Builders of palletizing cells buy a finished robot arm and fit it into their own lines. They need a six-axis palletizing robot with a vacuum head that takes cartons off pallets and sets them on a conveyor, or the reverse, through two shifts a day. Cartons may have to be taken from behind the robot, and tilted as well as turned.

The robot stands indoors at 5 to 40 °C, in cardboard dust. A separate cabinet supplies 400 V drives and 24 V. The cell supplies 0.4 bar of vacuum. A person must be able to free any axis by hand when the drives are off.

The maker builds heavy machinery. Part tooling has to pay back within a year, and two fitters with a crane assemble each robot.

| Need | Target or limit |
|---|---|
| Volume | 1,500 a year |
| Payload at the tool flange, head included | 235 kg |
| Reach to the wrist centre | 2.65 m |
| Ranges of axes 1 to 6, bare arm | ±170°; −65° to +85°; −180° to +70°; ±300°; ±130°; ±360° |
| Speeds of axes 1 to 6 | 100, 90, 90, 170, 120, 190°/s |
| Heaviest pick | 50 kg, held with three times its weight |
| Placing of a carton | within 2 mm |
| Mass with head | at most 1,600 kg |
| Foot with its connectors | within 1,100 × 800 mm |
| Platform | eight M24 on an 800 mm circle, in pairs 15° apart about the diagonals |
| Tool flange | ISO 9409-1-160-11-M12 |
| Joint positions kept without supply | 12 months |
| Works cost without cabinet | at most €30,000 |

---

**What the stretched arm asks**

The hardest case is the full payload far out. With the flange 2.53 m in front of axis 2, the load alone asks 235 × 9.81 × 2.53 = 5,800 Nm. With the arm's own weight I estimate about 13,000 Nm at the shoulder. At the elbow the load asks 235 × 9.81 × 1.40 = 3,200 Nm, and about 5,000 Nm with the upper arm and wrist.

**Carrying the weight at the shoulder**

A drive that holds 13,000 Nm all day would be nearly twice the size of the one I want. A counterweight could take 8,500 Nm of it, but at 0.6 m behind the axis it would weigh 8,500 / (9.81 × 0.6) = 1,440 kg, nine tenths of the mass limit. So a spring balancer helps the motor.

Three nested coil springs sit in a cast barrel on trunnions behind axis 1. A 235 mm crank on the lower arm pulls their rod. The pull passes through the joint's centre at +10°, the middle of the range, so the help grows toward both ends. At +85° the springs are 393 mm shorter than when free: 92 N/mm × 393 = 36 kN, on a lever of 234 mm, gives 8,500 Nm. About 6,900 Nm is left for the drive at the worst angle, half way out.

**An elbow that folds back**

A parallel link would keep the elbow motor down at the shoulder. But such a link collapses when its bars line up, so it can't give the 250° that axis 3 needs. The elbow therefore has its own drive, in a serial arm. The lower arm stands to the robot's right and the upper arm lies on the middle plane, so one can swing past the other.

**Four bought reducers**

Axes 1, 2, 3 and 6 use bought cycloidal reducers with servo motors, each with a brake and a resolver.

- Axis 1: 187:1, rated 3,100 Nm, peak 7,800 Nm. The reducer is hollow for the cables, so its motor stands 180 mm to the side.
- Axis 2: 205:1, rated 7,000 Nm. The motor gives 41 × 205 = 8,400 Nm before losses.
- Axis 3: 193:1, rated 4,900 Nm, with the same motor as axis 1.
- Axis 6: 161:1, rated 1,000 Nm. That holds the payload with its centre 1,000 / (235 × 9.81) = 0.43 m off the axis.

The reducers' own main bearings carry the links.

**One gear train, used twice**

Axis 4 must leave its middle open for the harness, and axis 5 must fit in the side of the wrist. Two more bought reducers would do, but they press on the cost. Three stages of spur gears give 125.5:1 and 111.3:1. Both axes share the motor, pinion, two shafts and two wheels; only the last wheel differs. They are rated 1,380 and 1,320 Nm. Axis 5 needs 235 × 9.81 × 0.2 = 460 Nm for a load centred at the flange, so there is room for one that hangs lower.

The price is backlash: about 3.5 minutes of arc at the joint, or 0.6 mm at the suction face 567 mm away. That leaves 1.4 of the 2 mm allowed for placing to the other joints and the arm's bending, which isn't shown to be enough. The gears are case-hardened 16MnCr5. The arm tube turns in two taper roller bearings of 160 mm bore, 395 mm apart, and shims set the preload on both axes.

**Iron for the links, aluminium for the covers**

Welded links would need much fitting and straightening at 1,500 a year, and permanent moulds for parts this large would not pay back in a year. Base, frame, arms, wrist and barrel are ductile iron, sand-cast with cores and machined on their seats. Iron also takes bearing seats and screw threads directly. The lower arm is a box with walls of mostly 11 mm, open toward the outside at shoulder and elbow. The two gear covers and the wrist cover are cast aluminium, since two of them ride far out. Boxes, lids and brackets are laser-cut sheet, which needs no tooling of its own.

**Standing on the platform**

A round foot round an 800 mm bolt circle would be at least 844 mm wide with its washers, too wide for the space. Four separate feet on the diagonals keep the base to 721 mm. The connector box sits behind it.

A steel pin under the frame meets a lug on the base just past 171°. On axes 2 and 3, polyurethane dampers meet their stops with the whole face 3° beyond the range.

**Cables and hoses**

One harness rises through axis 1, where a clamp high above the joint spreads the twist over 460 mm. It runs inside the lower arm and enters the upper arm tube from behind. Motor 6 has a lead of its own, which rolls on and off the hollow trunnion of axis 5 in a loop.

A pocket in the frame holds the measurement board, its battery and six brake buttons. The suction hose runs outside on four brackets, because a 63 mm hose doesn't fit through the 56 mm bore of axis 5.

**Picking cartons**

Two suction bars of 640 × 128 mm, each with its own valve and vacuum switch, let the cell use one or both. Their 48 foam cells of 34 mm give 48 × 908 mm² × 0.04 N/mm² = 1.74 kN. Ports of 2.5 mm limit the leak where no carton covers them.

**Building and servicing**

Balancer, upper arm and wrist are built on benches and come to the robot as units. The frame takes the lower arm and balancer on a stand, where a driver reaches the screws under its shelf. A press tool pushes the rod out until the crank pin is in. Until then the balancer's lid holds back 16 kN; a fixture to close it and a warning against opening it aren't in the model yet. Then frame and reducer 1 go on the base, followed by upper arm, wrist, harness, covers and head. Gearboxes have fill and drain plugs, and the axis 1 seal is changed from above.

**Against the brief**

- Payload: missed with the wrist stretched. With the load centred at the flange, axis 3 then holds about 5,000 Nm against a rating of 4,900, and a load further out asks more. The joint's peak of 12,200 Nm covers motion, but the cell shouldn't park there loaded. Axis 2 has only about 1% in hand at its worst angle, and a load centred 50 mm further out, or springs 5% too soft, uses that up. Before release, axes 2 and 3 both need bigger reducers. They must be sized together, since a heavier elbow also loads axis 2, and their seats in the frame, lower arm and arm housing must grow with them.
- Reach: met. 320 + 1,135 × sin 85° + √(1,182.5² + 200²) = 2,650 mm.
- Ranges: met on axes 1 to 3, whose stops lie beyond the range. Axes 4 to 6 have no hard stops; their full ranges, and the harness's life, are to be tested. With head and hose bracket fitted, axis 5 is free only from −70° to about +100°, and the hoses suit the palletizing cycle, not every pose. The settings that come with the robot for the cell's software therefore keep axis 5 between −65° and +95° while the head is on. Until trials with the hoses have set the limits of axes 4 and 6, the cell must keep to the palletizing cycle.
- Cartons behind the robot: reached by turning axis 1, except in the last 10° on either side. For those the arm must fold over the top, and a path for that with head and hoses on is still to be worked out.
- Speeds: within the motors' limits, but to be tested with the full payload. The motors turn at 3,117, 3,075, 2,895, 3,555, 2,227 and 5,098 rpm; their limits are 3,200 for the first three, 3,600 for the next two and 5,200 for the last.
- Pick: met for a level carton that covers both bars, at 3.5 times 50 kg. A smaller carton gets less, and tilted ones are to be tested. Open ports also lower the vacuum, so the settings for the cell's software allow a lift only when the switch of each bar in use shows at least 0.35 bar, and then at most 908 × 0.035 / (3 × 9.81) = 1.08 kg for each covered foam cell. They allow no tilting in service until those tests have set its limit.
- Placing within 2 mm: to be tested.
- Mass: met at an estimated 1,295 kg. A tenth more in all, 1,425 kg, would still pass.
- Foot: met, 980 × 721 mm over the sockets.
- Platform and tool flange: met, with the given patterns.
- Positions kept: to be tested. 3.6 Ah / 0.25 mA = 14,400 h, or 20 months.
- Hand release: met while the cabinet has power, with one button for each brake. With the cabinet's 24 V alone, a person trapped in a power cut would stay trapped. So a 24 V back-up unit with a 3.4 Ah battery must come with the robot and go into the cabinet; the model lacks it so far. It is to feed only the buttons' own line, and report a weak battery. Even at half its capacity it would hold one brake open for 3.4 / 2 / 0.8 = 2.1 h. A freed axis can drop under its load, so the buttons also need a warning to support the arm first.
- Dust, temperature and two-shift duty: to be tested.
- Cost at 1,500 a year: not costed. The shared gear train, common motors and sheet parts without tooling serve it. Before release the works cost, bigger reducers included, must be added up against €30,000, and the payback of the casting patterns against one year.
- Assembly by two fitters with a crane: to be tried on the first robot.

Two more things needed before release are missing: the model still has the smaller reducers on axes 2 and 3, and has no settings for the cell's software.

design.py (build123d, millimetres) builds the pieces and their assembly, and ends with product, the parts list, where each made piece names the folder of its shop programs. Its other words: bodies: what moves as one, the first standing still; joins: how the copies of a body hold; joints: a tree, each at 0 in the pose drawn; loops: pins that close a linkage; couples: gears, screws, belts and cables; springs: their two ends; cables: drawn only; order: each copy with the way it comes from, and how far; show: about six seconds of the product at work; stands: false if it is held, hung or bolted down; mounted: what a wall, door or bench holds; part_of: the larger machine; yearly: how many are made in a year; spec: the ratings, loads, sizes and flows of such a product; drives: what moves each axis; tools: tool points with their payload; unit: two parts of one bought reducer or screw; harnesses: wires and cables with their ends, holds and runs, cut to length. Part 1 of 5:

FILE: design.py
"""Six-axis palletizing robot, 235 kg at 2.65 m, with spring balancer, hose pack and vacuum head.

Each link has its own frame at its joint: x forward, y to the robot's left, z up in the calibration pose.
A spot on a face is given by the two other coordinates: (y, z) on an X face, (x, z) on a Y face, (x, y) on a Z face.
An outline is a list of corner circles (u, v, radius), anticlockwise; a hollow corner has a negative radius.
"""
import functools
import math
from bisect import bisect
from collections import namedtuple
from itertools import accumulate

from build123d import *


SUB = Mode.SUBTRACT
CENTRE = [(0, 0)]


def polar(r, angle, centre=(0, 0)):
    return centre[0] + r * math.cos(math.radians(angle)), centre[1] + r * math.sin(math.radians(angle))


def ring(pcd, count, first=0, centre=(0, 0)):
    return [polar(pcd / 2, first + 360 * k / count, centre) for k in range(count)]


def grid(us, vs, centre=(0, 0)):
    return [(centre[0] + u, centre[1] + v) for u in us for v in vs]


def disc(d, centre=(0, 0)):
    return [(*centre, d / 2)]


def oblong(u0, u1, v0, v1, r):
    return [(u0 + r, v0 + r, r), (u1 - r, v0 + r, r), (u1 - r, v1 - r, r), (u0 + r, v1 - r, r)]


def square(side, r, centre=(0, 0), turn=0):
    return [(*spot, r) for spot in ring((side - 2 * r) * math.sqrt(2), 4, turn + 45, centre)]


def corners(points, r):
    """The outline of a polygon whose corners are rounded."""
    out = []
    for a, b, c in zip(points[-1:] + points, points, points[1:] + points[:1]):
        p, q = (Vector(a) - Vector(b)).normalized(), (Vector(c) - Vector(b)).normalized()
        middle = Vector(b) + (p + q) * (r / p.cross(q).length)
        out.append((middle.X, middle.Y, math.copysign(r, q.cross(p).Z)))
    return out


def grown(outline, by):
    return [(u, v, r + by) for u, v, r in outline]


def centred(wide, high, r):
    return oblong(-wide / 2, wide / 2, -high / 2, high / 2, r)


def moved(spots, by):
    return [(u + by[0], v + by[1], *rest) for u, v, *rest in spots]


def point(way, level, spot=(0, 0)):
    u, v = spot
    return Vector({"X": (level, u, v), "Y": (u, level, v), "Z": (u, v, level)}[way[-1]])


def normal(way):
    return point(way, -1 if way[0] == "-" else 1)


def at(way, level, spot=(0, 0), turn=0):
    """A place on a face, with z pointing out of it."""
    return Location(Plane(point(way, level, spot), x_dir=point(way, 0, (1, 0)), z_dir=normal(way))) * Rot(0, 0, turn)


def arcs(outline):
    """Start, middle and end of the arc at each corner of an outline."""
    leave = [math.degrees(math.atan2(b[1] - a[1], b[0] - a[0]) - math.acos((a[2] - b[2]) / math.dist(a[:2], b[:2])))
             for a, b in zip(outline, outline[1:] + outline[:1])]
    out = []
    for (u, v, r), first, last in zip(outline, leave[-1:] + leave, leave):
        sweep = (last - first) % 360 if r > 0 else -((first - last) % 360)
        out.append([polar(r, first + sweep * f, (u, v)) for f in (0, 0.5, 1)])
    return out


def edges_of(way, level, outline):
    if len(outline) == 1:
        return [Edge.make_circle(outline[0][2], Plane(at(way[-1], level, outline[0][:2])))]
    bends = [[point(way, level, spot) for spot in arc] for arc in arcs(outline)]
    return [e for a, b in zip(bends, bends[1:] + bends[:1]) for e in (Edge.make_three_point_arc(*a), Edge.make_line(a[2], b[0]))]


def rim_spots(outline, inset, count):
    """Screws evenly spaced round a rim, symmetric about its first corner."""
    edges = edges_of("Z", 0, grown(outline, -inset))
    run = [0, *accumulate(e.length for e in edges)]
    steps = [(run[1] / 2 + run[-1] * (k + 0.5) / count) % run[-1] for k in range(count)]
    spots = [edges[i] @ ((s - run[i]) / edges[i].length) for s in steps for i in [bisect(run, s) - 1]]
    return [(round(p.X, 1), round(p.Y, 1)) for p in spots]


# A machined feature. way: the side that the tool comes from; level: the finished face.
# face, pocket (spots is an outline), spot (a screw head's seat) and stub (a round pin is left) clear depth above level;
# so does ring (spots are pairs of radii). bore, groove, drill, ream and tap go depth below it; back is a lead-in at a bore's far end.
# cord is an O-ring's groove, d wide, along an outline.
Cut = namedtuple("Cut", "kind way level spots d depth")
Motor = namedtuple("Motor", "side length flange cap pcd screw spigot rotor shaft socket sockets_at sockets_apart")
Reducer = namedtuple("Reducer", "flange thick body sunk face carrier pcd count screw out_pcd out_count out_screw bore dowel")
Gear = namedtuple("Gear", "module teeth shift backlash start end")
Strip = namedtuple("Strip", "path thick width radius")

# ---------------------------------------------------------------- Axes
SHOULDER = (320, 780)
LOWER_ARM, ELBOW_RISE, UPPER_ARM, FLANGE_REACH = 1135, 200, 1182.5, 200
POSE = [55, -38, 38, 0, 90, 24]
RANGES = [(-170, 170), (-65, 85), (-180, 70), (-300, 300), (-130, 130), (-360, 360)]
SPEEDS = [100, 90, 90, 170, 120, 190]

# ---------------------------------------------------------------- Shop sizes
STOCK, DRAFT, LEAD_IN, PLAY, GASKET, SHEET, PILOT = 4, 2, 0.8, 0.04, 0.8, 3, 5
TIGHT, RING_FIT, HUB_FIT, TAIL_FIT = 0.04, 0.03, 0.08, 0.09  # interference of pinions, bearing rings, shrunk hubs and sleeves, and the hose tail
SPIGOT_PLAY, PILOT_PLAY, SQUEEZE = 0.2, 0.12, 0.2  # gaskets of 1 mm sheet are squeezed by a fifth
DRIVE_PLAY = 0.02  # of the motors' and reducers' ground spigots in their pilots: an input gear stands within 0.02 of its reducer's axis
SEAL_LEAD = (2.75, 5.5)  # rise and length of the cone that leads a shaft through a lip seal, ISO 6194
GROOVES = {2: (3, 2.7), 3: (5, 4)}  # O-ring cord: what its groove takes off the diameter, and its width
CLINCH_HOLE, DOWEL, DOWEL_SUNK, COVER_DOWEL, COVER_DOWEL_SUNK = 8.7, (8, 20), 12, (10, 24), 14
COVER_DOWEL_ROOM = (COVER_DOWEL[0], COVER_DOWEL[1] - COVER_DOWEL_SUNK + 0.5)
SLOT_ROOM, SLOT_DEPTH = 1, 9  # a clocking slot: room at each end of its dowel, and depth
EDGE_BREAK = 0.35  # on cut edges that a hand meets
G_EIGHTH, G_QUARTER, G_HALF, G_ONE = 9.73, 13.16, 20.96, 33.25  # ISO 228 pipe threads
PITCH = {3: 0.5, 4: 0.7, 5: 0.8, 6: 1, 8: 1.25, 10: 1.5, 12: 1.75, 16: 2, 20: 1.5, 36: 2, 60: 2, G_EIGHTH: 0.907, G_QUARTER: 1.337, G_HALF: 1.814, G_ONE: 2.309}
CLEAR = {3: 3.4, 4: 4.5, 5: 5.5, 6: 6.6, 8: 9, 10: 11, 12: 13.5, 16: 17.5}


def tap_drill(d):
    return round(d - PITCH[d] + 0.001, 1)


def seat(bearing):
    """The bore that grips a bearing's outer ring."""
    return bearing[1] - RING_FIT


def spigot_steps(d, start, end, cord, middle, play=DRIVE_PLAY):
    """A spigot with the groove for an O-ring."""
    less, wide = GROOVES[cord]
    return [(d - play, start, middle - wide / 2), (d - less, middle - wide / 2, middle + wide / 2), (d - play, middle + wide / 2, end)]


# ---------------------------------------------------------------- Bought drives
MAIN_MOTOR = Motor(176, 245, 18, 60, 200, 12, 110, 96, 42, 24, 215, 40)
SHOULDER_MOTOR = MAIN_MOTOR._replace(length=296, sockets_at=266)
WRIST_MOTOR = Motor(130, 230, 14, 48, 145, 8, 80, 72, 32, 18, 205, 34)
FLANGE_MOTOR = WRIST_MOTOR._replace(side=126, length=225, rotor=60)
SHAFT_OUT, SOCKET_DEPTH, SOCKET_RISE, MOTOR_O_RING, REDUCER_O_RING = 30, 28, 3, 3, -4
REDUCER_1 = Reducer(470, 35, 400, 8, 112, 340, 442, 24, 12, 290, 16, 16, 138, 145)
REDUCER_2 = Reducer(400, 30, 340, 56, 86, 300, 372, 24, 12, 240, 18, 16, 38, 120)
REDUCER_3 = Reducer(340, 25, 284, 48, 60, 250, 314, 24, 12, 190, 15, 16, 38, 95)
REDUCER_6 = Reducer(200, 18, 160, 34, 37, 130, 182, 16, 8, 78, 10, 12, 22, 57)  # its ten output screws carry 3,600 Nm by friction
REDUCER_1_SPIGOT, INPUT_GEAR, CENTRE_GEAR_Z = 414, 36, (300, 325)
# Bearings and lip seals: bore, outside, width
TUBE_BEARING, TILT_BEARING = (160, 220, 38), (100, 140, 25)
GEAR_BEARING, CRADLE_BEARING, EAR_BEARING, ROD_BUSH = (25, 52, 15), (55, 100, 21), (50, 90, 23), (60, 65, 40)
AXIS_1_SEAL, TUBE_FRONT_SEAL, TUBE_REAR_SEAL, TILT_SEAL, CRADLE_SEAL = (110, 140, 12), (190, 220, 15), (120, 150, 12), (100, 120, 8), (70, 100, 10)
TRUNNION_SEAL, EAR_OUTER_SEAL, EAR_INNER_SEAL, ROD_WIPER, END_CAP = (120, 140, 7), (60, 90, 8), (60, 80, 8), (60, 70, 7), (100, 10)


def case_spots(reducer, centre=(0, 0)):
    return ring(reducer.pcd, reducer.count, 180 / reducer.count, centre)


def carrier_spots(reducer, centre=(0, 0)):
    return ring(reducer.out_pcd, reducer.out_count, 0, centre)


def case_dowel(reducer, centre=(0, 0), side=1):
    """side is -1 on a face that sees the reducer's own frame mirrored."""
    return [polar(reducer.pcd / 2, 45 * side, centre)]


def carrier_dowel(reducer, centre=(0, 0), side=1):
    return [polar(reducer.dowel, 180 / reducer.out_count * side, centre)]


def dowel_seat(way, level, spots):
    """The hole that a dowel is driven into."""
    return Cut("ream", way, level, spots, DOWEL[0], DOWEL_SUNK)


def pin_hole(way, level, spots, depth=10):
    """The hole for a dowel's free end, or for a gauge pin."""
    return Cut("ream", way, level, spots, DOWEL[0], depth)


def clocking_slot(way, level, spot, centre=(0, 0), d=DOWEL[0], depth=SLOT_DEPTH):
    """A spigot or a first dowel centres a joint. The slot for the dowel that clocks it points at that centre"""
    angle = math.degrees(math.atan2(spot[1] - centre[1], spot[0] - centre[0]))
    ends = [(*polar(out, angle, spot), (d + PLAY) / 2) for out in (-SLOT_ROOM, SLOT_ROOM)]
    return Cut("pocket", way, level + (depth if way[0] == "-" else -depth), ends, 0, depth)


def hole_and_slot(way, level, spots, d=DOWEL[0], depth=SLOT_DEPTH):
    """What takes the free ends of a pair of dowels."""
    return {"dowel hole": Cut("ream", way, level, spots[:1], d, depth), "dowel slot": clocking_slot(way, level, spots[1], spots[0], d, depth)}


def motor_spots(motor, centre=(0, 0), turn=0):
    return ring(motor.pcd, 4, 45 + turn, centre)


def seated(name, way, level, spots, d, thread, depth, rise=12):
    """A tapped hole in a spot face."""
    return {f"{name} seat": Cut("spot", way, level, spots, d, rise), name: Cut("tap", way, level, spots, thread, depth)}


def reliefs(way, floor, spots):
    """A recess in the floor of each gear bearing's seat, so that only the outer ring bears on it."""
    return {f"bearing relief {k + 1}": Cut("pocket", way, floor + (1 if way[0] == "-" else -1), disc(43, spot), 0, 1) for k, spot in enumerate(spots)}


def sunk(name, way, level, spots, d, screw, depth, rise=12):
    """A screw's hole under a spot face or counterbore."""
    return {f"{name} seat": Cut("spot", way, level, spots, d, rise), name: Cut("drill", way, level, spots, CLEAR[screw], depth)}


# Each axis has a gauge hole in both of its links. At the zero of axes 1, 2, 3 and 6 one pin passes through both;
# on axes 4 and 5 two pins cross, and zero lies midway between where they touch
# ---------------------------------------------------------------- Base
FOOT_PCD, FOOT_PAIR, FOOT_UNDER, FOOT_TOP, BASE_FLATS, BASE_REAR = 800, 15, 20, 50, 694, -395
FRAME_SEAT, WELL_UNDER, NECK_TOP = 282, 140, 244
WELL_FLOOR = FRAME_SEAT - REDUCER_1.face
SKIRT = [(0, FOOT_UNDER), (385, FOOT_UNDER), (374, 124, 14), (292, 186, 30), (249, 204, 4), (248, 217, 3), (241, 219, 2), (240, NECK_TOP, 3), (0, NECK_TOP)]
SKIRT_ROOM, BASE_WALL = [(0, 10), (374, 10), (363, 118, 14), (285, 177, 20), (228, 194, 8), (222, WELL_UNDER, 8), (0, WELL_UNDER)], 11
WELL = [(0, 100), (49, 100), (51, WELL_FLOOR + PILOT), (205, WELL_FLOOR + PILOT, 3), (207, 200), (220, 218), (221, 250), (0, 250)]
BASE_RIBS, BASE_RIB, RIB_WIDTH = 24, corners([(262, 176), (345, 132), (326, 200), (262, 204)], 5), 20
FOOT = corners([(335, -128), (386, -124), (470, -40), (470, 40), (386, 124), (335, 128)], 16)
FOOT_PAD, FOOT_POCKET = [(398, -52, 38), (398, 52, 38)], oblong(352, 520, -92, 92, 30)
FOOT_GUSSET, GUSSET_SIDE = corners([(335, 40), (412, 40), (352, 132), (335, 132)], 4), (95, 112)
FOOT_SPOTS = [polar(FOOT_PCD / 2, 45 + 90 * k + side * FOOT_PAIR / 2) for k in range(4) for side in (-1, 1)]
BASE_NECK, BASE_WINDOW = oblong(-196, 196, 22, 182, 12), oblong(-150, 150, -20, 150, 25)
STOP_LUG, STOP_LUG_TOP, NECK_BOSS = oblong(-318, -241, -24, 24, 10), 256, disc(60, (-352, -50))
SYNC_FACE, SYNC_PAD, SYNC_SCREW, SYNC_THICK = -254, oblong(-13, 13, 250, 272, 3), (0, 264), 1.5
SYNC_PLATE = corners([(-12, 256), (12, 256), (12, 280), (3, 280), (0, 275), (-3, 280), (-12, 280)], 0.8)  # stands on the lug; its notch meets the frame's mark at zero
SYNC_CUTS = {"screw": Cut("drill", "-X", SYNC_FACE - SYNC_THICK, [SYNC_SCREW], CLEAR[4], SYNC_THICK)}
# Gearbox 1 drains through its carrier and a drilling in the base to the plug between the front ribs
DRAIN_SPOTS, DRAIN_HOLE, DRAIN_LENGTH = carrier_dowel(REDUCER_1), 12, 179
DRAIN = Pos(*DRAIN_SPOTS[0], 151) * Rot(0, 0, 18) * Rot(0, 82, 0)
DRAIN_BOSS = [(28, -19, DRAIN_LENGTH - 40), (38, DRAIN_LENGTH - 40, DRAIN_LENGTH + 2)]
DRAIN_CUTS = {**seated("drain plug", "+Z", DRAIN_LENGTH, CENTRE, 32, G_HALF, 16, 2), "drilling": Cut("drill", "+Z", DRAIN_LENGTH, CENTRE, 16, DRAIN_LENGTH + 8)}
BOX_SPOTS, EARTH_SPOT = grid((-174, 174), (50, 160)), (174, 105)
BASE_CUTS = {
    "foot pads": Cut("face", "-Z", 0, square(720, 10), 0, STOCK),
    "tube flange seat": Cut("pocket", "-Z", WELL_UNDER + 2, disc(150), 0, STOCK),
    **sunk("carrier screws", "-Z", WELL_UNDER + 2, carrier_spots(REDUCER_1), 28, 16, 36, STOCK),
    "tube screws": Cut("tap", "-Z", WELL_UNDER + 2, ring(128, 4, 45), 6, 14),
    "carrier pilot": Cut("bore", "+Z", WELL_FLOOR + PILOT, CENTRE, REDUCER_1.carrier + PILOT_PLAY, PILOT),  # flange sealant closes this joint
    "tube bore": Cut("bore", "+Z", WELL_FLOOR, CENTRE, AXIS_1_SEAL[0] + PILOT_PLAY, 31),
    "tube lead-in": Cut("back", "+Z", WELL_UNDER + 2, CENTRE, AXIS_1_SEAL[0] + PILOT_PLAY, 0),
    "carrier slot": clocking_slot("+Z", WELL_FLOOR, *carrier_dowel(REDUCER_1, side=-1)),
    "drain hole": Cut("drill", "+Z", WELL_FLOOR, DRAIN_SPOTS, DRAIN_HOLE, 19),
    "axis 1 gauge": pin_hole("+Z", STOP_LUG_TOP, [(-275, -12)]),
    "sync plate screw": Cut("tap", "-X", SYNC_FACE, [SYNC_SCREW], 4, 10),
    "side earth point": Cut("tap", "+Y", 334, [(0, 165)], 8, 12),
    "foot holes": Cut("tap", "+Z", FOOT_TOP, [polar(452, 45 + 90 * k + a) for k in range(4) for a in (-3, 3)], 8, 16),
    "bolt seats": Cut("spot", "+Z", FOOT_TOP - 2, FOOT_SPOTS, 50, 6),
    "bolt holes": Cut("drill", "+Z", FOOT_TOP - 2, FOOT_SPOTS, 30, 62),
    "guide holes": Cut("ream", "+Z", FOOT_TOP, [polar(446, 45), polar(446, 225)], 16, 34),
    "box screws": Cut("tap", "-X", BASE_REAR, BOX_SPOTS, 8, 18),
    "earth screw": Cut("tap", "-X", BASE_REAR, [EARTH_SPOT], 6, 16),
    "cable post": Cut("tap", "-Z", BASE_WINDOW[2][1] + BASE_WINDOW[2][2], [(-378, -20)], 10, 15),
}
TUBE_1_O_RING = 14
TUBE_1 = [(144, -6, 0), *spigot_steps(AXIS_1_SEAL[0], 0, 252, 2, TUBE_1_O_RING, PLAY)]
TUBE_1_BORE, TUBE_1_LEADS = [(100, -6, 252)], [TUBE_1[-1][2]]
TUBE_1_CUTS = {"screws": Cut("drill", "-Z", TUBE_1[0][1], BASE_CUTS["tube screws"].spots, CLEAR[6], 7)}

# ---------------------------------------------------------------- Connector box
BOX_REAR, BOX_HALF, BOX_BOTTOM, BOX_HIGH, BOX_LIP, PLATE_THICK = -584, 278, 20, 178, 26, 6
BOX_TOP, PLATE_BACK = BOX_BOTTOM + BOX_HIGH, BOX_REAR - GASKET
PLATE_FACE, RIM_TOP = PLATE_BACK - PLATE_THICK, BOX_TOP + SHEET
BOX_SIDE = [(BOX_REAR + SHEET / 2, BOX_HALF - BOX_LIP), (BOX_REAR + SHEET / 2, BOX_HALF), (BASE_REAR - SHEET / 2, BOX_HALF)]
BOX = Strip(BOX_SIDE + [(x, -y) for x, y in BOX_SIDE[::-1]], SHEET, BOX_HIGH, SHEET)
PLATE_SPOTS, LID_SPOTS = grid((-264, 264), (48, 170)), grid((BOX_REAR + 20, BASE_REAR - 20), (-220, 220))
BOX_CUTS = {
    "window": Cut("pocket", "-X", BASE_REAR, oblong(-150, 150, 16, 130, 25), 0, SHEET),
    "base screws": Cut("drill", "-X", BASE_REAR - SHEET, moved(BOX_SPOTS, (0, -BOX_BOTTOM)), CLEAR[8], SHEET),
    "earth screw": Cut("drill", "-X", BASE_REAR - SHEET, moved([EARTH_SPOT], (0, -BOX_BOTTOM)), CLEAR[6], SHEET),
    "plate nuts": Cut("ream", "-X", BOX_REAR, moved(PLATE_SPOTS, (0, -BOX_BOTTOM)), CLINCH_HOLE, 6),
}
# Floor and rim are MIG-welded to the folded walls; lid and connector plate close the box on gaskets.
BOX_FLOOR = oblong(BOX_REAR, BASE_REAR, -BOX_HALF - SHEET / 2, BOX_HALF + SHEET / 2, 2 * SHEET)
RIM_CUTS = {"opening": Cut("pocket", "+Z", BOX_TOP, oblong(BOX_REAR + 32, BASE_REAR - 32, 22 - BOX_HALF, BOX_HALF - 22, 10), 0, SHEET),
            "lid nuts": Cut("ream", "+Z", RIM_TOP, LID_SPOTS, CLINCH_HOLE, 6)}
BOX_LID, LID_UNDER = oblong(PLATE_FACE - 8, BASE_REAR, -BOX_HALF - 5, BOX_HALF + 5, 4), RIM_TOP + GASKET
BOX_LID_CUTS = {"screws": Cut("drill", "+Z", LID_UNDER + SHEET, LID_SPOTS, CLEAR[6], SHEET)}
BLANKS, BLANK, BLANK_SPOTS = [(160, 110), (-24, 110)], oblong(-88, 88, -78, 78, 16), grid((-76, 76), (-66, 66))
POWER_SOCKET, SIGNAL_SOCKET, POWER_SPOTS, SIGNAL_SPOTS = (-165, 106), (-228, 72), grid((-16, 16), (-52, 52)), ring(40, 4, 45)
POWER_HOLE, SIGNAL_HOLE, GLAND_SPOTS = oblong(-19, 19, -43, 43, 3), 24, grid([-224], (122, 158))
PLATE = oblong(-BOX_HALF - 1, BOX_HALF + 1, BOX_BOTTOM - SHEET, RIM_TOP, 4)
PLATE_CUTS = {
    **{f"option window {k + 1}": Cut("pocket", "-X", PLATE_BACK, square(112, 12, spot), 0, PLATE_THICK) for k, spot in enumerate(BLANKS)},
    "power socket": Cut("pocket", "-X", PLATE_BACK, moved(POWER_HOLE, POWER_SOCKET), 0, PLATE_THICK),
    "signal socket": Cut("drill", "-X", PLATE_FACE, [SIGNAL_SOCKET], SIGNAL_HOLE, PLATE_THICK),
    "screws": Cut("drill", "-X", PLATE_FACE, PLATE_SPOTS, CLEAR[6], PLATE_THICK),
    "blank screws": Cut("tap", "-X", PLATE_FACE, [spot for blank in BLANKS for spot in moved(BLANK_SPOTS, blank)], 6, 9),
    "socket screws": Cut("tap", "-X", PLATE_FACE, moved(POWER_SPOTS, POWER_SOCKET) + moved(SIGNAL_SPOTS, SIGNAL_SOCKET), 4, 8),
    "glands": Cut("tap", "-X", PLATE_FACE, GLAND_SPOTS, 20, 10),  # of the cell's two leads
}
BLANK_CUTS = {"screws": Cut("drill", "+Z", SHEET, BLANK_SPOTS, CLEAR[6], SHEET)}

# ---------------------------------------------------------------- Stops of axes 2 and 3
# Three degrees past each end of the range a damper on the lower arm meets its stop squarely, with its whole face.
# The loaded arm's weight presses it with 12 to 15 MPa, and its screw's head lies 20 under the face.
OVERRUN, DAMPER, DAMPER_PLATE = 3, (44, 56, 32), 4
DAMPER_LUGS = {2: (10, 102, 210, 272), 3: (-38, 38, -238, -180)}  # x and z from the axis


def on_stop(k, end, x, z):
    """A spot of axis k's stop, from that axis: x beyond the face of the damper that meets it at one end of the range, z from the damper's middle."""
    x0, x1, z0, z1 = DAMPER_LUGS[k]
    side = 1 if end else -1
    spot = Vector((x0, x1)[end] + side * (DAMPER[2] + x), (z0 + z1) / 2 + z)
    return tuple(spot.rotate(Axis.Z, (RANGES[k - 1][end] + side * OVERRUN) * (-1 if k == 2 else 1)))[:2]


# ---------------------------------------------------------------- Frame
DECK, DECK_UNDER, MOTOR_1_SEAT, MOTOR_1_RADIUS, MOTOR_1_ANGLE = 385, 362, 405, 180, 138
MOTOR_1 = polar(MOTOR_1_RADIUS, MOTOR_1_ANGLE)
SHOULDER_FACE, MOTOR_2_SEAT, POCKET_FACE, POCKET_FLOOR = -22, 74, 238, 120
TRUNNION, BALANCER_Y, CRADLE_SEAT, CRADLE_HALF = (-330, 625), -185, 389, 188
CRADLE_FEET = {1: (-432, -228, 3, 71), -1: (-312, -148, -304, -236)}
CRADLE_SOLE, CRADLE_UNDER = 24, 340
FRAME_RING = [(0, FRAME_SEAT - STOCK), (260, FRAME_SEAT - STOCK), (262, 345, 3), (255, 350, 3), (250, DECK, 10), (0, DECK)]
GEAR_ROOM_1 = [(0, 270), (203, 270), (203, 320, 4), (230, 332, 6), (230, DECK_UNDER, 8), (66, DECK_UNDER), (66, 400), (0, 400)]
SHELF = [(-414, 20, 20), (-298, -290, 20), (-160, -290, 20), (-40, -190, 20), (-150, 56, 20), (-414, 56, 20)]
SHELF_ROOT = [(-232, 20, 20), (-185, -140, 20), (-130, -192, 20), (-40, -190, 20), (-150, 56, 20), (-226, 56, 20)]
SHELF_LEVELS, SHELF_NOTCH = (290, 360, 383), oblong(-520, -318, -400, -22, 60)
UPRIGHT = [(372, oblong(78, 232, -52, 118, 30)), (500, oblong(80, 402, -24, 108, 30)), (660, oblong(92, 494, -16, 80, 30)), (800, oblong(122, 518, -14, 52, 30))]
UPRIGHT_ROOM = [(410, oblong(100, 255, -20, 96, 14)), (500, oblong(100, 375, -4, 88, 14)), (575, oblong(104, 425, 2, 76, 14))]
DRUM_ROOM = corners([(104, 560), (200, 560), (200, 636), (146, 712), (116, 712)], 10)
PLUG_ROOM = corners([(100, 522), (240, 522), (240, 600), (176, 640), (100, 640)], 16)
SHELF_POCKETS = [[(*polar(288, angle), 22) for angle in span] for span in ((171, 184), (196, 203), (215, 220))]
FRONT_WEB = [(338, oblong(88, 150, -205, -12, 14)), (440, oblong(262, 336, -186, -8, 14)), (565, oblong(425, 512, -146, -4, 14)), (625, oblong(482, 586, -137, 0, 14))]
FRONT_STOP = corners([(470, 618), (594, 618), *moved([on_stop(2, 1, 0, 34), on_stop(2, 1, 0, -72)], SHOULDER)], 6)
STOP_BACK, REAR_STOP_TOE, REAR_STOP_HEAD = 4, (92, 690), moved([on_stop(2, 0, *spot) for spot in ((0, -33), (0, 34), (30, 34))], SHOULDER)
REAR_STOP = corners([REAR_STOP_TOE, (106, 740), *REAR_STOP_HEAD], 6)
# Each stop grows out of a web that runs out on the drum above it and on the upright below it
STOP_ROOTS = [corners([(400, 560), (430, 560), (540, 640), polar(198, 5, SHOULDER), (400, 640)], 6),
              corners([REAR_STOP_TOE, (124, 620), (180, 660), polar(198, 125, SHOULDER), *REAR_STOP_HEAD[1:]], 6)]
SHOULDER_DRUM = [(0, SHOULDER_FACE - STOCK), (205, SHOULDER_FACE - STOCK), (207, 12, 20), (196, 58, 40), (176, 92, 10), (154, 92, 6), (146, MOTOR_2_SEAT + STOCK, 4), (0, MOTOR_2_SEAT + STOCK)]
POCKET = corners([(58, 380), (152, 380), (290, 430), (292, 535), (258, 662), (82, 662), (56, 535)], 26)
POCKET_RIM, POCKET_SPOTS = 19, [arc[1] for k, arc in enumerate(arcs(grown(POCKET, -9.5))) if k != 1]
SIDE_GUSSET = corners([(-96, 378), (80, 378), (80, 640), (62, 640), (2, 452), (-42, 442)], 4)
GUSSET_BOSSES, GUSSET_FACE, DRUM_PAD, DRUM_PAD_FACE = [(44, 535), (40, 416), (-26, 416)], 222, oblong(-2, 34, 798, 860, 8), 108
FILL_PLUG, VENT_PLUG, VENT_FACE = (-22, 170), (-98, 386), 240
LIFTING_LUG, LIFTING_EYE, AXIS_2_GAUGE = corners([(250, 960), (390, 960), (356, 1026), (284, 1026)], 10), (320, 1004), (28, 228)
STOP_PIN_AT, STOP_PIN_SEAT, STOP_SHANK = (290, 0), 356, 36
STOP_BOSS = [(0, STOP_PIN_SEAT - STOCK), (50, STOP_PIN_SEAT - STOCK, 8), (58, 378, 10), (30, 470), (0, 470)]
STOP_PIN = [(40, -140, 0), (STOP_SHANK - PLAY, 0, 48)]
BOARD_AT, BOARD_SIZE, BOARD_SPOTS, STANDOFF, BOARD_THICK = (180, 490), (170, 80), grid((-80, 0, 80), (-35, 14)), 20, 1.6
SERIAL_HEADER, BANK_HEADERS = 13, (-30, -70)
BOARD_PEGS = grid([SERIAL_HEADER + 3, *(x + peg for x in BANK_HEADERS for peg in (2.16, 27.86))], [35.3])  # of the Micro-Fit headers
FRAME_POSTS, FRAME_HOSE_SPOTS, POCKET_ENTRY = [(66, -130), (42, 96), (40, -226)], [(-68, -214), (-32, -214)], (160, 600)


def cradle_spots(side):
    x0, x1, y0, y1 = CRADLE_FEET[side]
    return grid((x0 + 16, x1 - 16), (y0 + 17, y1 - 17))


def cradle_dowels(side):
    x0, x1, y0, y1 = CRADLE_FEET[side]
    return grid((x0 + 45, x1 - 45), [(y0 + y1) / 2])


def cradle_pad(side):
    return oblong(*CRADLE_FEET[side], 14)


FRAME_CUTS = {
    "reducer 1 face": Cut("face", "-Z", FRAME_SEAT, disc(530), 0, STOCK),
    "reducer 1 pilot": Cut("bore", "-Z", FRAME_SEAT, CENTRE, REDUCER_1_SPIGOT, REDUCER_1.sunk + 2),
    "reducer 1 screws": Cut("tap", "-Z", FRAME_SEAT, case_spots(REDUCER_1), 12, 28),
    "seal seat": Cut("bore", "-Z", DECK_UNDER, CENTRE, AXIS_1_SEAL[1], DECK - DECK_UNDER + 1),  # open, so that the seal is changed from above
    "seal lead-in": Cut("back", "-Z", DECK, CENTRE, AXIS_1_SEAL[1], 0),
    "reducer 1 slot": clocking_slot("-Z", FRAME_SEAT, *case_dowel(REDUCER_1, side=-1)),
    "stop pin seat": Cut("spot", "-Z", STOP_PIN_SEAT, [STOP_PIN_AT], 44, 6),
    "stop pin socket": Cut("bore", "-Z", STOP_PIN_SEAT, [STOP_PIN_AT], STOP_SHANK, 50),
    "motor 1 face": Cut("pocket", "+Z", MOTOR_1_SEAT, square(186, 16, MOTOR_1, MOTOR_1_ANGLE), 0, STOCK),
    "left cradle pad": Cut("pocket", "+Z", CRADLE_SEAT, grown(cradle_pad(1), 6), 0, 22),
    "right cradle pad": Cut("pocket", "+Z", CRADLE_SEAT, grown(cradle_pad(-1), 6), 0, STOCK),
    "motor 1 pilot": Cut("bore", "+Z", MOTOR_1_SEAT, [MOTOR_1], MAIN_MOTOR.spigot, 9),
    "input gear hole": Cut("drill", "+Z", MOTOR_1_SEAT - 9, [MOTOR_1], 46, 44),
    "motor 1 screws": Cut("tap", "+Z", MOTOR_1_SEAT, motor_spots(MAIN_MOTOR, MOTOR_1, MOTOR_1_ANGLE), 12, 26),
    "left cradle screws": Cut("tap", "+Z", CRADLE_SEAT, cradle_spots(1), 16, 36),
    **sunk("right cradle screws", "-Z", CRADLE_UNDER + 2, cradle_spots(-1), 28, 16, CRADLE_SEAT - CRADLE_UNDER, 34),
    "cable posts": Cut("tap", "+Z", DECK, FRAME_POSTS, 10, 15),
    "tube cable post": Cut("tap", "-X", 80, [(20, 600)], 10, 15),  # the harness twists over 460 mm of axis 1 below it
    "reducer 2 face": Cut("pocket", "-Y", SHOULDER_FACE, disc(412, SHOULDER), 0, STOCK),
    "reducer 2 pilot": Cut("bore", "-Y", SHOULDER_FACE, [SHOULDER], REDUCER_2.body, REDUCER_2.sunk + 8),
    "reducer 2 screws": Cut("tap", "-Y", SHOULDER_FACE, case_spots(REDUCER_2, SHOULDER), 12, 24),
    "pocket face": Cut("face", "+Y", POCKET_FACE, grown(POCKET, 4), 0, STOCK),
    "motor 2 face": Cut("pocket", "+Y", MOTOR_2_SEAT, square(182, 14, SHOULDER), 0, STOCK),
    "motor 2 pilot": Cut("bore", "-Y", SHOULDER_FACE + REDUCER_2.sunk + 8, [SHOULDER], MAIN_MOTOR.spigot, 38),
    "motor 2 lead-in": Cut("back", "-Y", MOTOR_2_SEAT, [SHOULDER], MAIN_MOTOR.spigot, 0),
    "motor 2 screws": Cut("tap", "+Y", MOTOR_2_SEAT, motor_spots(MAIN_MOTOR, SHOULDER), 12, 20),
    "cover screws": Cut("tap", "+Y", POCKET_FACE, POCKET_SPOTS, 6, 14),
    **seated("shoulder oil plugs", "+Y", MOTOR_2_SEAT + 2, [polar(122, a, SHOULDER) for a in (68, 112, 278)], 32, G_HALF, 42, 10),
    **seated("ring oil plug", "+Y", 254, [(0, 316)], 32, G_HALF, 60, 8),
    **seated("fill plug", "+Z", MOTOR_1_SEAT, [FILL_PLUG], 32, G_HALF, 48, STOCK),
    **seated("vent plug", "+Y", VENT_FACE, [VENT_PLUG], 32, G_HALF, 34, 2),
    "reducer 2 slot": clocking_slot("-Y", SHOULDER_FACE, *case_dowel(REDUCER_2, SHOULDER), SHOULDER),
    "cradle dowels": dowel_seat("+Z", CRADLE_SEAT, cradle_dowels(1) + cradle_dowels(-1)),
    "axis 1 gauge": pin_hole("+Z", SHELF_LEVELS[2], BASE_CUTS["axis 1 gauge"].spots, 34),
    "axis 2 gauge": pin_hole("+Y", 28, moved([AXIS_2_GAUGE], SHOULDER), 38),
    "sync mark": Cut("drill", "-X", -261, [(0, 287)], 3, 3),
    "equipment holes": Cut("tap", "+Y", GUSSET_FACE, GUSSET_BOSSES, 12, 26),
    "drum pad holes": Cut("tap", "-X", DRUM_PAD_FACE, grid([20], (815, 844)), 8, 14),
    "lifting eye": Cut("drill", "+Y", 30, [LIFTING_EYE], 22, 44),
    "board standoffs": Cut("tap", "+Y", POCKET_FLOOR, moved(BOARD_SPOTS, BOARD_AT), 3, 8),
    "hose bracket screws": Cut("tap", "+Z", DECK, FRAME_HOSE_SPOTS, 8, 14),
    "stop pin screw": Cut("tap", "+X", 350, [(0, STOP_PIN_SEAT + 24)], 10, 50),
}
BUTTONS_AT, BUTTON_PITCH, BRAKE_BOARD, BRAKE_BOARD_SPOTS, BRAKE_STANDOFF = (128, 494), 17, (64, 150), grid((-20, 20), (-62, 0, 62)), 12
BUTTON_SPOTS = [(0, BUTTON_PITCH * (2.5 - k)) for k in range(6)]
BUTTON_SLOT, BUTTON_GUARD, GUARD_THICK = oblong(-12, 12, -56, 56, 8), oblong(-34, 34, -72, 72, 16), 12
BUTTON_KEY, OPTION_SOCKET = (13, 7), (125, 611)  # a silicone mat with six keys shuts the slot
BATTERY_AT, BATTERY, BATTERY_SPOTS, COVER_FACE = (232, 486), (36, 52, 40), grid((-25, 25), [0]), POCKET_FACE + GASKET + SHEET
POCKET_COVER_CUTS = {
    "button slot": Cut("pocket", "+Y", COVER_FACE - SHEET, moved(BUTTON_SLOT, BUTTONS_AT), 0, SHEET),
    "battery window": Cut("pocket", "+Y", COVER_FACE - SHEET, moved(centred(BATTERY[0] + 1, BATTERY[1] + 1, 3), BATTERY_AT), 0, SHEET),
    "screws": Cut("drill", "+Y", COVER_FACE, POCKET_SPOTS, CLEAR[6], SHEET),
    "guard screws": Cut("drill", "+Y", COVER_FACE, moved(BRAKE_BOARD_SPOTS, BUTTONS_AT), CLEAR[3], SHEET),
    "battery screws": Cut("tap", "+Y", COVER_FACE, moved(BATTERY_SPOTS, BATTERY_AT), 3, 5),
    "option socket": Cut("tap", "+Y", COVER_FACE, [OPTION_SOCKET], 20, 7),
}
BUTTON_GUARD_CUTS = {"slot": Cut("pocket", "+Z", 0, BUTTON_SLOT, 0, GUARD_THICK), "screws": Cut("drill", "+Z", GUARD_THICK, BRAKE_BOARD_SPOTS, CLEAR[3], GUARD_THICK + 1)}

# ---------------------------------------------------------------- Lower arm
ELBOW = (0, LOWER_ARM)
HUB_2_FACE, HUB_2_FLOOR = SHOULDER_FACE - REDUCER_2.face, -140
ELBOW_FACE = -165
HUB_3_FACE, HUB_3_FLOOR = ELBOW_FACE - REDUCER_3.face, -257
ARM_PARTING, ARM_WALL = -276, 11
ARM_ROWS = [(-180, -180, 180, -350, -148, (5, 3.5), ARM_PARTING), (220, -128, 202, -372, -150, (5, 3.5), ARM_PARTING),
            (450, -120, 180, -388, -164, (5, 3.5), ARM_PARTING), (720, -136, 150, -396, -188, (5, 3.5), ARM_PARTING),
            (950, -160, 142, -392, -218, (5, 3.5), ARM_PARTING), (LOWER_ARM + 160, -168, 160, -380, -234, (5, 3.5), ARM_PARTING)]
ARM_ENDS = dict(start=180, end=160, plane=Plane((0, 0, 0), x_dir=(0, 0, 1), z_dir=(0, 1, 0)))
ARM_BEVELS = [[(-290, -200), (-290, -150), (-392, 270), (-430, 270), (-430, -200)], [(-402, 900), (-318, 1310), (-430, 1310), (-430, 900)]]
ARM_MOUTHS = [[(0, 0, 151), (26, 150, 62)], [(0, LOWER_ARM, 126), (0, LOWER_ARM - 100, 60)]]
ARM_OVALS = [[(x, z - 12, 38), (x, z + 12, 38)] for x, z in ((24, 475), (0, 718))]
ARM_BOSSES, BOSS_FACE = [(102, 550), (-54, 550), (114, 400), (-42, 400)], -152
CRANK, CRANK_ANGLE, CRANK_LUG, CRANK_GAP, EAR_ROOM = 235, 203.5, 28, 54, 136
CRANK_PIN = polar(CRANK, CRANK_ANGLE)
CRANK_ROOM = [(*polar(CRANK, CRANK_ANGLE + lean, SHOULDER), 62) for lean in (55, 76)]  # in the frame's web, for the rear damper's whole stroke
CRANK_FACE, CRANK_SEAT = BALANCER_Y - CRANK_GAP / 2 - CRANK_LUG, BALANCER_Y + CRANK_GAP / 2
DAMPER_LUG_FACES = (-80, -174)
DAMPER_LUG_2, DAMPER_LUG_3 = oblong(*DAMPER_LUGS[2], 3), moved(oblong(*DAMPER_LUGS[3], 3), ELBOW)
DAMPER_SEATS = [(way, x, (face - DAMPER[0] / 2, rise + (z0 + z1) / 2))
                for (x0, x1, z0, z1), face, rise in zip(DAMPER_LUGS.values(), DAMPER_LUG_FACES, ELBOW) for way, x in (("+X", x1), ("-X", x0))]
ELBOW_RECESS, RECESS_FLOOR, ELBOW_BOSS = disc(524, ELBOW), -224, disc(34, (-280, 975))  # the arm housing's stop sweeps the recess
FLANK_BAND, BAND_RISE = (ARM_PARTING - 6, ARM_PARTING + 26), 3
DAMPER_WEB, REAR_BOSS, AXIS_3_GAUGE = corners([(-16, 250), (168, 250), (-16, 330)], 6), disc(36, (-80, 204)), (0, -204)
ARM_HOSE_SPOTS, ARM_HOSE_FACE = [(10, 782), (10, 818)], -402
ARM_CUTS = {
    "shoulder hub face": Cut("pocket", "+Y", HUB_2_FACE + PILOT, disc(352), 0, STOCK),
    "elbow hub face": Cut("pocket", "+Y", HUB_3_FACE + PILOT, disc(300, ELBOW), 0, STOCK),
    "reducer 2 pilot": Cut("bore", "+Y", HUB_2_FACE + PILOT, CENTRE, REDUCER_2.carrier + PILOT_PLAY, PILOT),
    "reducer 3 pilot": Cut("bore", "+Y", HUB_3_FACE + PILOT, [ELBOW], REDUCER_3.carrier + PILOT_PLAY, PILOT),
    **seated("equipment holes", "+Y", BOSS_FACE, ARM_BOSSES, 42, 12, 18, STOCK),
    "crank face": Cut("pocket", "-Y", CRANK_FACE, disc(94, CRANK_PIN), 0, STOCK),
    "crank bore": Cut("bore", "-Y", CRANK_FACE, [CRANK_PIN], EAR_OUTER_SEAL[0], CRANK_LUG + CRANK_GAP),
    "crank socket": Cut("bore", "-Y", CRANK_SEAT, [CRANK_PIN], EAR_BEARING[0], CRANK_LUG / 2),
    "crank pin screw": Cut("tap", "+Y", CRANK_SEAT + CRANK_LUG, [CRANK_PIN], 12, 18),
    "reducer 2 slot": clocking_slot("+Y", HUB_2_FACE, *carrier_dowel(REDUCER_2)),
    "reducer 3 slot": clocking_slot("+Y", HUB_3_FACE, *carrier_dowel(REDUCER_3, ELBOW), ELBOW),
    "axis 2 gauge": pin_hole("+Y", DAMPER_LUG_FACES[0], [AXIS_2_GAUGE]),
    "axis 3 gauge": pin_hole("+Y", DAMPER_LUG_FACES[1], moved([AXIS_3_GAUGE], ELBOW)),
    **sunk("shoulder screws", "-Y", HUB_2_FLOOR, carrier_spots(REDUCER_2), 26, 16, 42, STOCK),
    **sunk("elbow screws", "-Y", HUB_3_FLOOR, carrier_spots(REDUCER_3, ELBOW), 26, 16, 42, STOCK),
    **seated("shoulder cable post", "-Y", HUB_2_FLOOR, [(-12, 84)], 24, 10, 15, STOCK),
    **seated("elbow cable post", "-Y", HUB_3_FLOOR, [(-26, LOWER_ARM - 62)], 24, 10, 15, STOCK),
    **{f"damper screw {k + 1}": Cut("tap", way, level, [spot], 8, 19) for k, (way, level, spot) in enumerate(DAMPER_SEATS)},
    "hose bracket pad": Cut("pocket", "-Y", ARM_HOSE_FACE, oblong(-20, 40, 760, 840, 12), 0, STOCK),
    "hose bracket screws": Cut("tap", "-Y", ARM_HOSE_FACE, ARM_HOSE_SPOTS, 8, 26),
}

# ---------------------------------------------------------------- Gears of axes 4 and 5, each along z from its own seat
# Three stages give 125.5:1 and 111.3:1. At peak torque the last has 1,520 MPa on its flanks and 530 MPa in its roots.
# The flanks go to a gear grinder after hardening, and are hobbed here at their ground size
END_PLAY, CLUSTER_KEY, LAY_KEY = 0.3, (12, 8, 18), (8, 7, 18)  # keys and their seats: DIN 6885
MOTOR_PINION, LAY_WHEEL = Gear(1.25, 17, 0.3, 0.05, 0, 19), Gear(1.25, 103, -0.3, 0.05, 0, 16)
LAY_PINION, CLUSTER_WHEEL = Gear(2.5, 16, 0.3, 0.05, 60, 83), Gear(2.5, 70, -0.3, 0.05, 0, 20)
CLUSTER_PINION, WHEEL_4, WHEEL_5 = Gear(4, 15, 0.3, 0.04, 19, 62), Gear(4, 71, -0.3, 0.04, 25, 65), Gear(4, 63, -0.3, 0.04, 56, 96)
SHAFT_START, SHAFT_LENGTH, GEAR_FLOOR = 10, 99, 25  # from the motor's face
STAGES = {k: [(wheel, CLUSTER_PINION), (CLUSTER_WHEEL, LAY_PINION), (LAY_WHEEL, MOTOR_PINION)] for k, wheel in ((4, WHEEL_4), (5, WHEEL_5))}
STAGE_ANGLES = {4: (-6, 26, -90), 5: (180, 180, 180)}
# All centres are fixed. The two fast meshes have 0.1 mm of backlash. The cluster shaft is picked from grades of tooth thickness, 0.02 apart,
# so that the last mesh has 0.08 cold and 0.05 with the gears 20 K above the case: 3.5 minutes of arc at the joint in all.
GEAR_SEAT, COVER_SEAT = GEAR_BEARING[1], GEAR_BEARING[1] + 0.02  # H7 in the iron; G7 in the covers, which slide over the far rings by hand


def centres(a, b):
    return a.module * (a.teeth + b.teeth) / 2


def tip(gear):
    return gear.module * (gear.teeth + 2 + 2 * gear.shift), gear.start, gear.end


def train(k, axis=(0, 0)):
    """Where the cluster shaft, the lay shaft and the motor of an axis stand."""
    return [axis := polar(centres(*stage), angle, axis) for stage, angle in zip(STAGES[k], STAGE_ANGLES[k])]


def keyseat(key, floor, middle):
    return Cut("pocket", "+X", floor, [(0, middle + side * (key[2] - key[0]) / 2, key[0] / 2) for side in (-1, 1)], 0, key[1] - 2)


JOURNAL, FAR_JOURNAL = GEAR_BEARING[0] + 0.012, SHAFT_LENGTH - GEAR_BEARING[2]
MOTOR_PINION_STEPS = [(WRIST_MOTOR.socket + TIGHT, 1 - SOCKET_DEPTH, 0), tip(MOTOR_PINION)]
CLUSTER_WHEEL_STEPS, CLUSTER_WHEEL_BORE, CLUSTER_KEYWAY = [tip(CLUSTER_WHEEL)], [(44, 0, CLUSTER_WHEEL.end)], 25.3
CLUSTER_SEAT = (CLUSTER_WHEEL_BORE[0][0] + HUB_FIT, CLUSTER_PINION.end, CLUSTER_PINION.end + CLUSTER_WHEEL.end)
CLUSTER_STEPS = [(JOURNAL, 0, 15), (31, 15, CLUSTER_PINION.start), tip(CLUSTER_PINION), CLUSTER_SEAT, (31, CLUSTER_SEAT[2], FAR_JOURNAL), (JOURNAL, FAR_JOURNAL, SHAFT_LENGTH)]
CLUSTER_CUTS = {"keyseat": keyseat(CLUSTER_KEY, 17, sum(CLUSTER_SEAT[1:]) / 2)}
LAY_WHEEL_STEPS, LAY_WHEEL_BORE, LAY_KEYWAY = [tip(LAY_WHEEL), (50, LAY_WHEEL.end, 22)], [(30, 0, 22)], 18.3
LAY_WHEEL_AT, LAY_SEAT = 22, (LAY_WHEEL_BORE[0][0] + TIGHT, 15, 44)
LAY_STEPS = [(JOURNAL, 0, 15), LAY_SEAT, (34, LAY_SEAT[2], LAY_PINION.start), tip(LAY_PINION), (31, LAY_PINION.end, FAR_JOURNAL), (JOURNAL, FAR_JOURNAL, SHAFT_LENGTH)]
LAY_CUTS = {"keyseat": keyseat(LAY_KEY, 11, (LAY_WHEEL_AT + LAY_SEAT[2]) / 2)}
WHEEL_4_SEAT, WHEEL_5_SEAT = 40, 59
WHEEL_4_STEPS, WHEEL_4_BORE = [(178, 0, WHEEL_4.start), tip(WHEEL_4)], [(122, 0, WHEEL_4_SEAT), (240, WHEEL_4_SEAT, WHEEL_4.end)]
WHEEL_4_CUTS = {"screws": Cut("drill", "+Z", WHEEL_4_SEAT, ring(141, 24), CLEAR[8], WHEEL_4_SEAT + 1)}  # they carry 6,600 Nm by friction
WHEEL_5_STEPS, WHEEL_5_LEADS = [(TILT_BEARING[0] - PLAY, 0, 54), (118, 54, WHEEL_5.start), tip(WHEEL_5)], [0]
WHEEL_5_BORE = [(50, 0, WHEEL_5_SEAT), (END_CAP[0], WHEEL_5_SEAT, WHEEL_5.end)]  # an end cap keeps the oil from the screws
WHEEL_5_CUTS = {"screws": Cut("drill", "+Z", WHEEL_5_SEAT, ring(78, 12), CLEAR[12], WHEEL_5_SEAT + 1),  # they carry 4,300 Nm by friction
                "lightening holes": Cut("drill", "+Z", WHEEL_5.end, ring(172, 10), 40, WHEEL_5.end - WHEEL_5.start + 1)}

# ---------------------------------------------------------------- Arm housing, rear cover and tube
AXIS_4, MOTOR_3_SEAT, MOTOR_4_SEAT, CASE_4_FACE, COVER_4_BACK, HOUSING_FRONT, HOUSING_TOP = (0, ELBOW_RISE), -80, -155, -235, -302, 290, 336
REAR_BEARING_X, FRONT_BEARING_X = -160, 235
*SHAFTS_4, MOTOR_4 = train(4, AXIS_4)
CASE_4 = [(0, ELBOW_RISE, 174), (325, ELBOW_RISE - 68, 46), (325, ELBOW_RISE + 68, 46)]
# The gear covers seat metal on metal, outside an O-ring. At 24 Nm their screws hold 31 and 36 kN by friction, twice what the peak torque asks
CASE_RIM, CASE_LIP, CORD, CORD_INSET = 22, (25, 6), 2, 19
CORD_GROOVE = (GROOVES[CORD][1], GROOVES[CORD][0] / 2)
CASE_4_SPOTS, CASE_4_DOWELS = rim_spots(CASE_4, CASE_RIM / 2, 14), rim_spots(CASE_4, CASE_RIM / 2, 7)[2:5:2]

ELBOW_DRUM = [(0, ELBOW_FACE - STOCK), (176, ELBOW_FACE - STOCK), (178, -122, 16), (140, MOTOR_3_SEAT + STOCK, 12), (0, MOTOR_3_SEAT + STOCK)]
BARREL = [(0, -170), (132, -170), (126, -100, 60), (124, 190, 60), (132, 225, 20), (130, HOUSING_FRONT + STOCK, 5), (0, HOUSING_FRONT + STOCK)]
BARREL_ROOM = [(0, -200), (106, -200), (106, -126), (102, -126), (102, -110), (112, -96), (112, 208), (102, 222), (102, 239), (106, 239), (106, 300), (0, 300)]
ELBOW_WEB = [(40, oblong(-150, 150, -150, -84, 24)), (130, oblong(-160, 190, -140, -62, 24)), (240, oblong(-165, 215, -116, -40, 24))]
MOTOR_3_RELIEF, TOP_PAD = oblong(-108, 108, -108, 108, 14), oblong(-110, 262, -62, 62, 20)
ELBOW_STOP = corners([on_stop(3, 1, 0, 31), on_stop(3, 1, 0, -31), polar(240, 35), on_stop(3, 0, 0, -31), on_stop(3, 0, 0, 31), polar(190, 35)], 4)
HOUSING_HOSE_SPOTS = [(167, 0), (203, 0)]
ELBOW_PADS, ELBOW_PAD_FACE, BARREL_BOSSES, BARREL_BOSS_FACE = [[(-112, -85, 14), (-63, -118, 14)], [(54, -117, 14)]], -70, grid((60, 150), [268]), 125
GAUGE_LUG, GAUGE_LUG_FACE = [(*AXIS_3_GAUGE, 14), (0, -165, 20)], -140
TOP_LUG, TOP_LUG_FACE, TOP_LUG_EYE = [(82, 322, 14), (82, 282, 14)], 50, (82, 322)
HOUSING_CUTS = {
    "reducer 3 face": Cut("pocket", "-Y", ELBOW_FACE, disc(356), 0, STOCK),
    "reducer 3 pilot": Cut("bore", "-Y", ELBOW_FACE, CENTRE, REDUCER_3.body, REDUCER_3.sunk + 5),
    "reducer 3 screws": Cut("tap", "-Y", ELBOW_FACE, case_spots(REDUCER_3), 12, 24),
    "cover face": Cut("face", "-X", CASE_4_FACE, grown(CASE_4, 4), 0, STOCK),
    "rear bearing seat": Cut("bore", "-X", MOTOR_4_SEAT - GEAR_FLOOR, [AXIS_4], seat(TUBE_BEARING), REAR_BEARING_X - MOTOR_4_SEAT + GEAR_FLOOR + TUBE_BEARING[2]),
    "gear bearing seats": Cut("bore", "-X", MOTOR_4_SEAT - GEAR_FLOOR, SHAFTS_4, GEAR_SEAT, GEAR_BEARING[2]),
    **reliefs("-X", MOTOR_4_SEAT - SHAFT_START, SHAFTS_4),
    "pinion hole": Cut("bore", "-X", MOTOR_4_SEAT - GEAR_FLOOR, [MOTOR_4], 40, GEAR_FLOOR + STOCK + 1),
    "motor 4 screws": Cut("tap", "+X", MOTOR_4_SEAT, motor_spots(WRIST_MOTOR, MOTOR_4), 8, 14),
    "cover screws": Cut("tap", "-X", CASE_4_FACE, CASE_4_SPOTS, 8, 20),
    "dowels": Cut("ream", "-X", CASE_4_FACE, CASE_4_DOWELS, COVER_DOWEL[0], COVER_DOWEL_SUNK),
    "front face": Cut("face", "+X", HOUSING_FRONT, disc(270, AXIS_4), 0, STOCK),
    "front bearing seat": Cut("bore", "+X", HOUSING_FRONT, [AXIS_4], seat(TUBE_BEARING), HOUSING_FRONT - FRONT_BEARING_X),
    "motor 4 face": Cut("pocket", "+X", MOTOR_4_SEAT, square(140, 14, MOTOR_4), 0, STOCK),
    "motor 4 pilot": Cut("bore", "+X", MOTOR_4_SEAT, [MOTOR_4], WRIST_MOTOR.spigot, 7),
    "motor 3 face": Cut("pocket", "+Y", MOTOR_3_SEAT, square(180, 14), 0, STOCK),
    "motor 3 pilot": Cut("bore", "-Y", ELBOW_FACE + REDUCER_3.sunk + 5, CENTRE, MAIN_MOTOR.spigot, 38),
    "motor 3 lead-in": Cut("back", "-Y", MOTOR_3_SEAT, CENTRE, MAIN_MOTOR.spigot, 0),
    "motor 3 screws": Cut("tap", "+Y", MOTOR_3_SEAT, motor_spots(MAIN_MOTOR), 12, 20),
    **seated("oil plugs", "+Y", MOTOR_3_SEAT, [(0, -114), (112, 50)], 32, G_HALF, 40, 6),
    "reducer 3 slot": clocking_slot("-Y", ELBOW_FACE, *case_dowel(REDUCER_3)),
    "axis 3 gauge": pin_hole("+Y", GAUGE_LUG_FACE, [AXIS_3_GAUGE], 22),
    "axis 4 gauge": pin_hole("+X", HOUSING_FRONT, [polar(120, 90, AXIS_4)]),
    "elbow pad holes": Cut("tap", "+Y", ELBOW_PAD_FACE, [corner[:2] for outline in ELBOW_PADS for corner in outline], 10, 16),
    "barrel boss holes": Cut("tap", "+Y", BARREL_BOSS_FACE, BARREL_BOSSES, 8, 14),
    "top lug eye": Cut("drill", "-X", TOP_LUG_FACE, [TOP_LUG_EYE], 10, 14),
    "top pad": Cut("pocket", "+Z", HOUSING_TOP, grown(TOP_PAD, 3), 0, STOCK),
    "hose bracket screws": Cut("tap", "+Z", HOUSING_TOP, HOUSING_HOSE_SPOTS, 8, 16),
    "top cable post": Cut("tap", "+Z", HOUSING_TOP, [(244, -40)], 10, 15),
    "side cable clamp": Cut("tap", "+Y", 146, [(190, ELBOW_RISE + 20)], 6, 12),
    "rear cable clamp": Cut("tap", "-Z", 44, [(-204, 250)], 6, 12),
}
COVER_LIP, GUARD_BOSS = 16, 210
CLUSTER_4_END = MOTOR_4_SEAT - SHAFT_START - SHAFT_LENGTH
GUARD_SPOTS, FILL_WAY = ring(186, 3), [(290, ELBOW_RISE + 48, 12), (306, ELBOW_RISE + 61, 12)]
COVER_4_CUTS = {
    "joint face": Cut("face", "+X", CASE_4_FACE, grown(CASE_4, 4), 0, STOCK),
    "gear bearing seats": Cut("bore", "+X", CLUSTER_4_END + 13, SHAFTS_4, COVER_SEAT, 13 + END_PLAY),
    **reliefs("+X", CLUSTER_4_END - END_PLAY, SHAFTS_4),
    "O-ring groove": Cut("cord", "+X", CASE_4_FACE, grown(CASE_4, -CORD_INSET), *CORD_GROOVE),
    **hole_and_slot("+X", CASE_4_FACE, CASE_4_DOWELS, *COVER_DOWEL_ROOM),
    "equipment holes": Cut("tap", "-X", COVER_4_BACK, [(77, 328), (47, 327), (-85, 279), (106, 145), (8, 84)], 6, 10),
    "guard face": Cut("pocket", "-X", COVER_4_BACK - 2, disc(216, AXIS_4), 0, STOCK),
    "seal seat": Cut("bore", "-X", COVER_4_BACK - 2, [AXIS_4], TUBE_REAR_SEAL[1], 16),
    "guard screws": Cut("tap", "-X", COVER_4_BACK - 2, moved(GUARD_SPOTS, AXIS_4), 8, 14),
    **sunk("screws", "-X", CASE_4_FACE - COVER_LIP, CASE_4_SPOTS, 24, 8, COVER_LIP + STOCK + 1, 50),
    **seated("oil plugs", "-X", COVER_4_BACK + 1, [FILL_WAY[0][:2], (-70, ELBOW_RISE - 106)], 32, G_HALF, 20, 3),
}
GUARD_STEPS, GUARD_BORE = [(204, 0, 8), (168, 8, 14)], [(100, 0, 14)]
GUARD_CUTS = {"screws": Cut("drill", "+Z", 8, GUARD_SPOTS, 12.5, 9)}
SLEEVE_STEPS, SLEEVE_BORE = [(12, -8, 0), (17, 0, 1)], [(8.4, -8, 1)]  # takes the screw's force off the plastic
WRIST_BACK, WRIST_FLANGE, WRIST_SPIGOT = -550, 238, 170
TUBE_END = UPPER_ARM + WRIST_BACK
WRIST_SPOTS = [polar(106, 45 + 90 * k + a) for k in range(4) for a in (-13, 0, 13)]
WRIST_DOWELS, SHIM_THICK = [polar(109, a) for a in (-21, 21)], 1  # shims are picked from a set of 0.7 to 1.3 to preload the taper bearings
TUBE_SHOULDER, WHEEL_SHOULDER, PILOT_END = FRONT_BEARING_X + TUBE_BEARING[2], REAR_BEARING_X + SHIM_THICK, REAR_BEARING_X - WHEEL_4_SEAT
TUBE_STEPS = [(TUBE_REAR_SEAL[0], COVER_4_BACK, PILOT_END), (WHEEL_4_BORE[0][0] - PLAY / 2, PILOT_END, WHEEL_SHOULDER),
              (TUBE_BEARING[0] - PLAY, WHEEL_SHOULDER, 225), (TUBE_BEARING[0] + RING_FIT, 225, TUBE_SHOULDER), (TUBE_FRONT_SEAL[0], TUBE_SHOULDER, 296)]
TUBE_SHIM, TUBE_LEADS = disc(158), [COVER_4_BACK]
TUBE_SHIM_CUTS = {"opening": Cut("pocket", "+Z", 0, disc(124), 0, SHIM_THICK), "screws": Cut("drill", "+Z", SHIM_THICK, WHEEL_4_CUTS["screws"].spots, CLEAR[8], SHIM_THICK)}
TUBE_NOSE = [(WRIST_FLANGE, TUBE_END - 22, TUBE_END), (WRIST_SPIGOT - SPIGOT_PLAY, TUBE_END, TUBE_END + 8)]
TUBE_SKIN = [(99, 300), (96, 306), (96, 494, 4), (99, 500, 4), (99, 512, 4), (91, 524, 10), (91, TUBE_END - 24, 3)]
TUBE_ROOM = [(48, -310), (48, -150), (56, -130), (69, -105), (69, 280), (85, 330), (85, 480), (78, 540), (78, 600), (74, 615), (74, 650)]
HATCH, HATCH_FACE, HATCH_SPOTS = [(0, 372, 52), (0, 432, 52)], 106, grid((-26, 26), (339, 465))
TUBE_BOSS = [(-8, 562, 22), (8, 562, 22)]
TUBE_CUTS = {
    "hatch face": Cut("pocket", "+X", HATCH_FACE, grown(HATCH, 4), 0, STOCK),
    "hatch screws": Cut("tap", "+X", HATCH_FACE, HATCH_SPOTS, 6, 12),
    "wheel screws": Cut("tap", "-Z", WHEEL_SHOULDER, WHEEL_4_CUTS["screws"].spots, 8, 17),
    "wrist dowels": pin_hole("+Z", TUBE_END, WRIST_DOWELS, 24),
    "axis 4 gauge": pin_hole("+Y", TUBE_SKIN[1][0], [(0, 312)]),
    "wrist screws": Cut("drill", "+Z", TUBE_END, WRIST_SPOTS, CLEAR[12], 28),
}
HATCH_CUTS = {"screws": Cut("drill", "+X", HATCH_FACE + SHEET, HATCH_SPOTS, CLEAR[6], SHEET)}
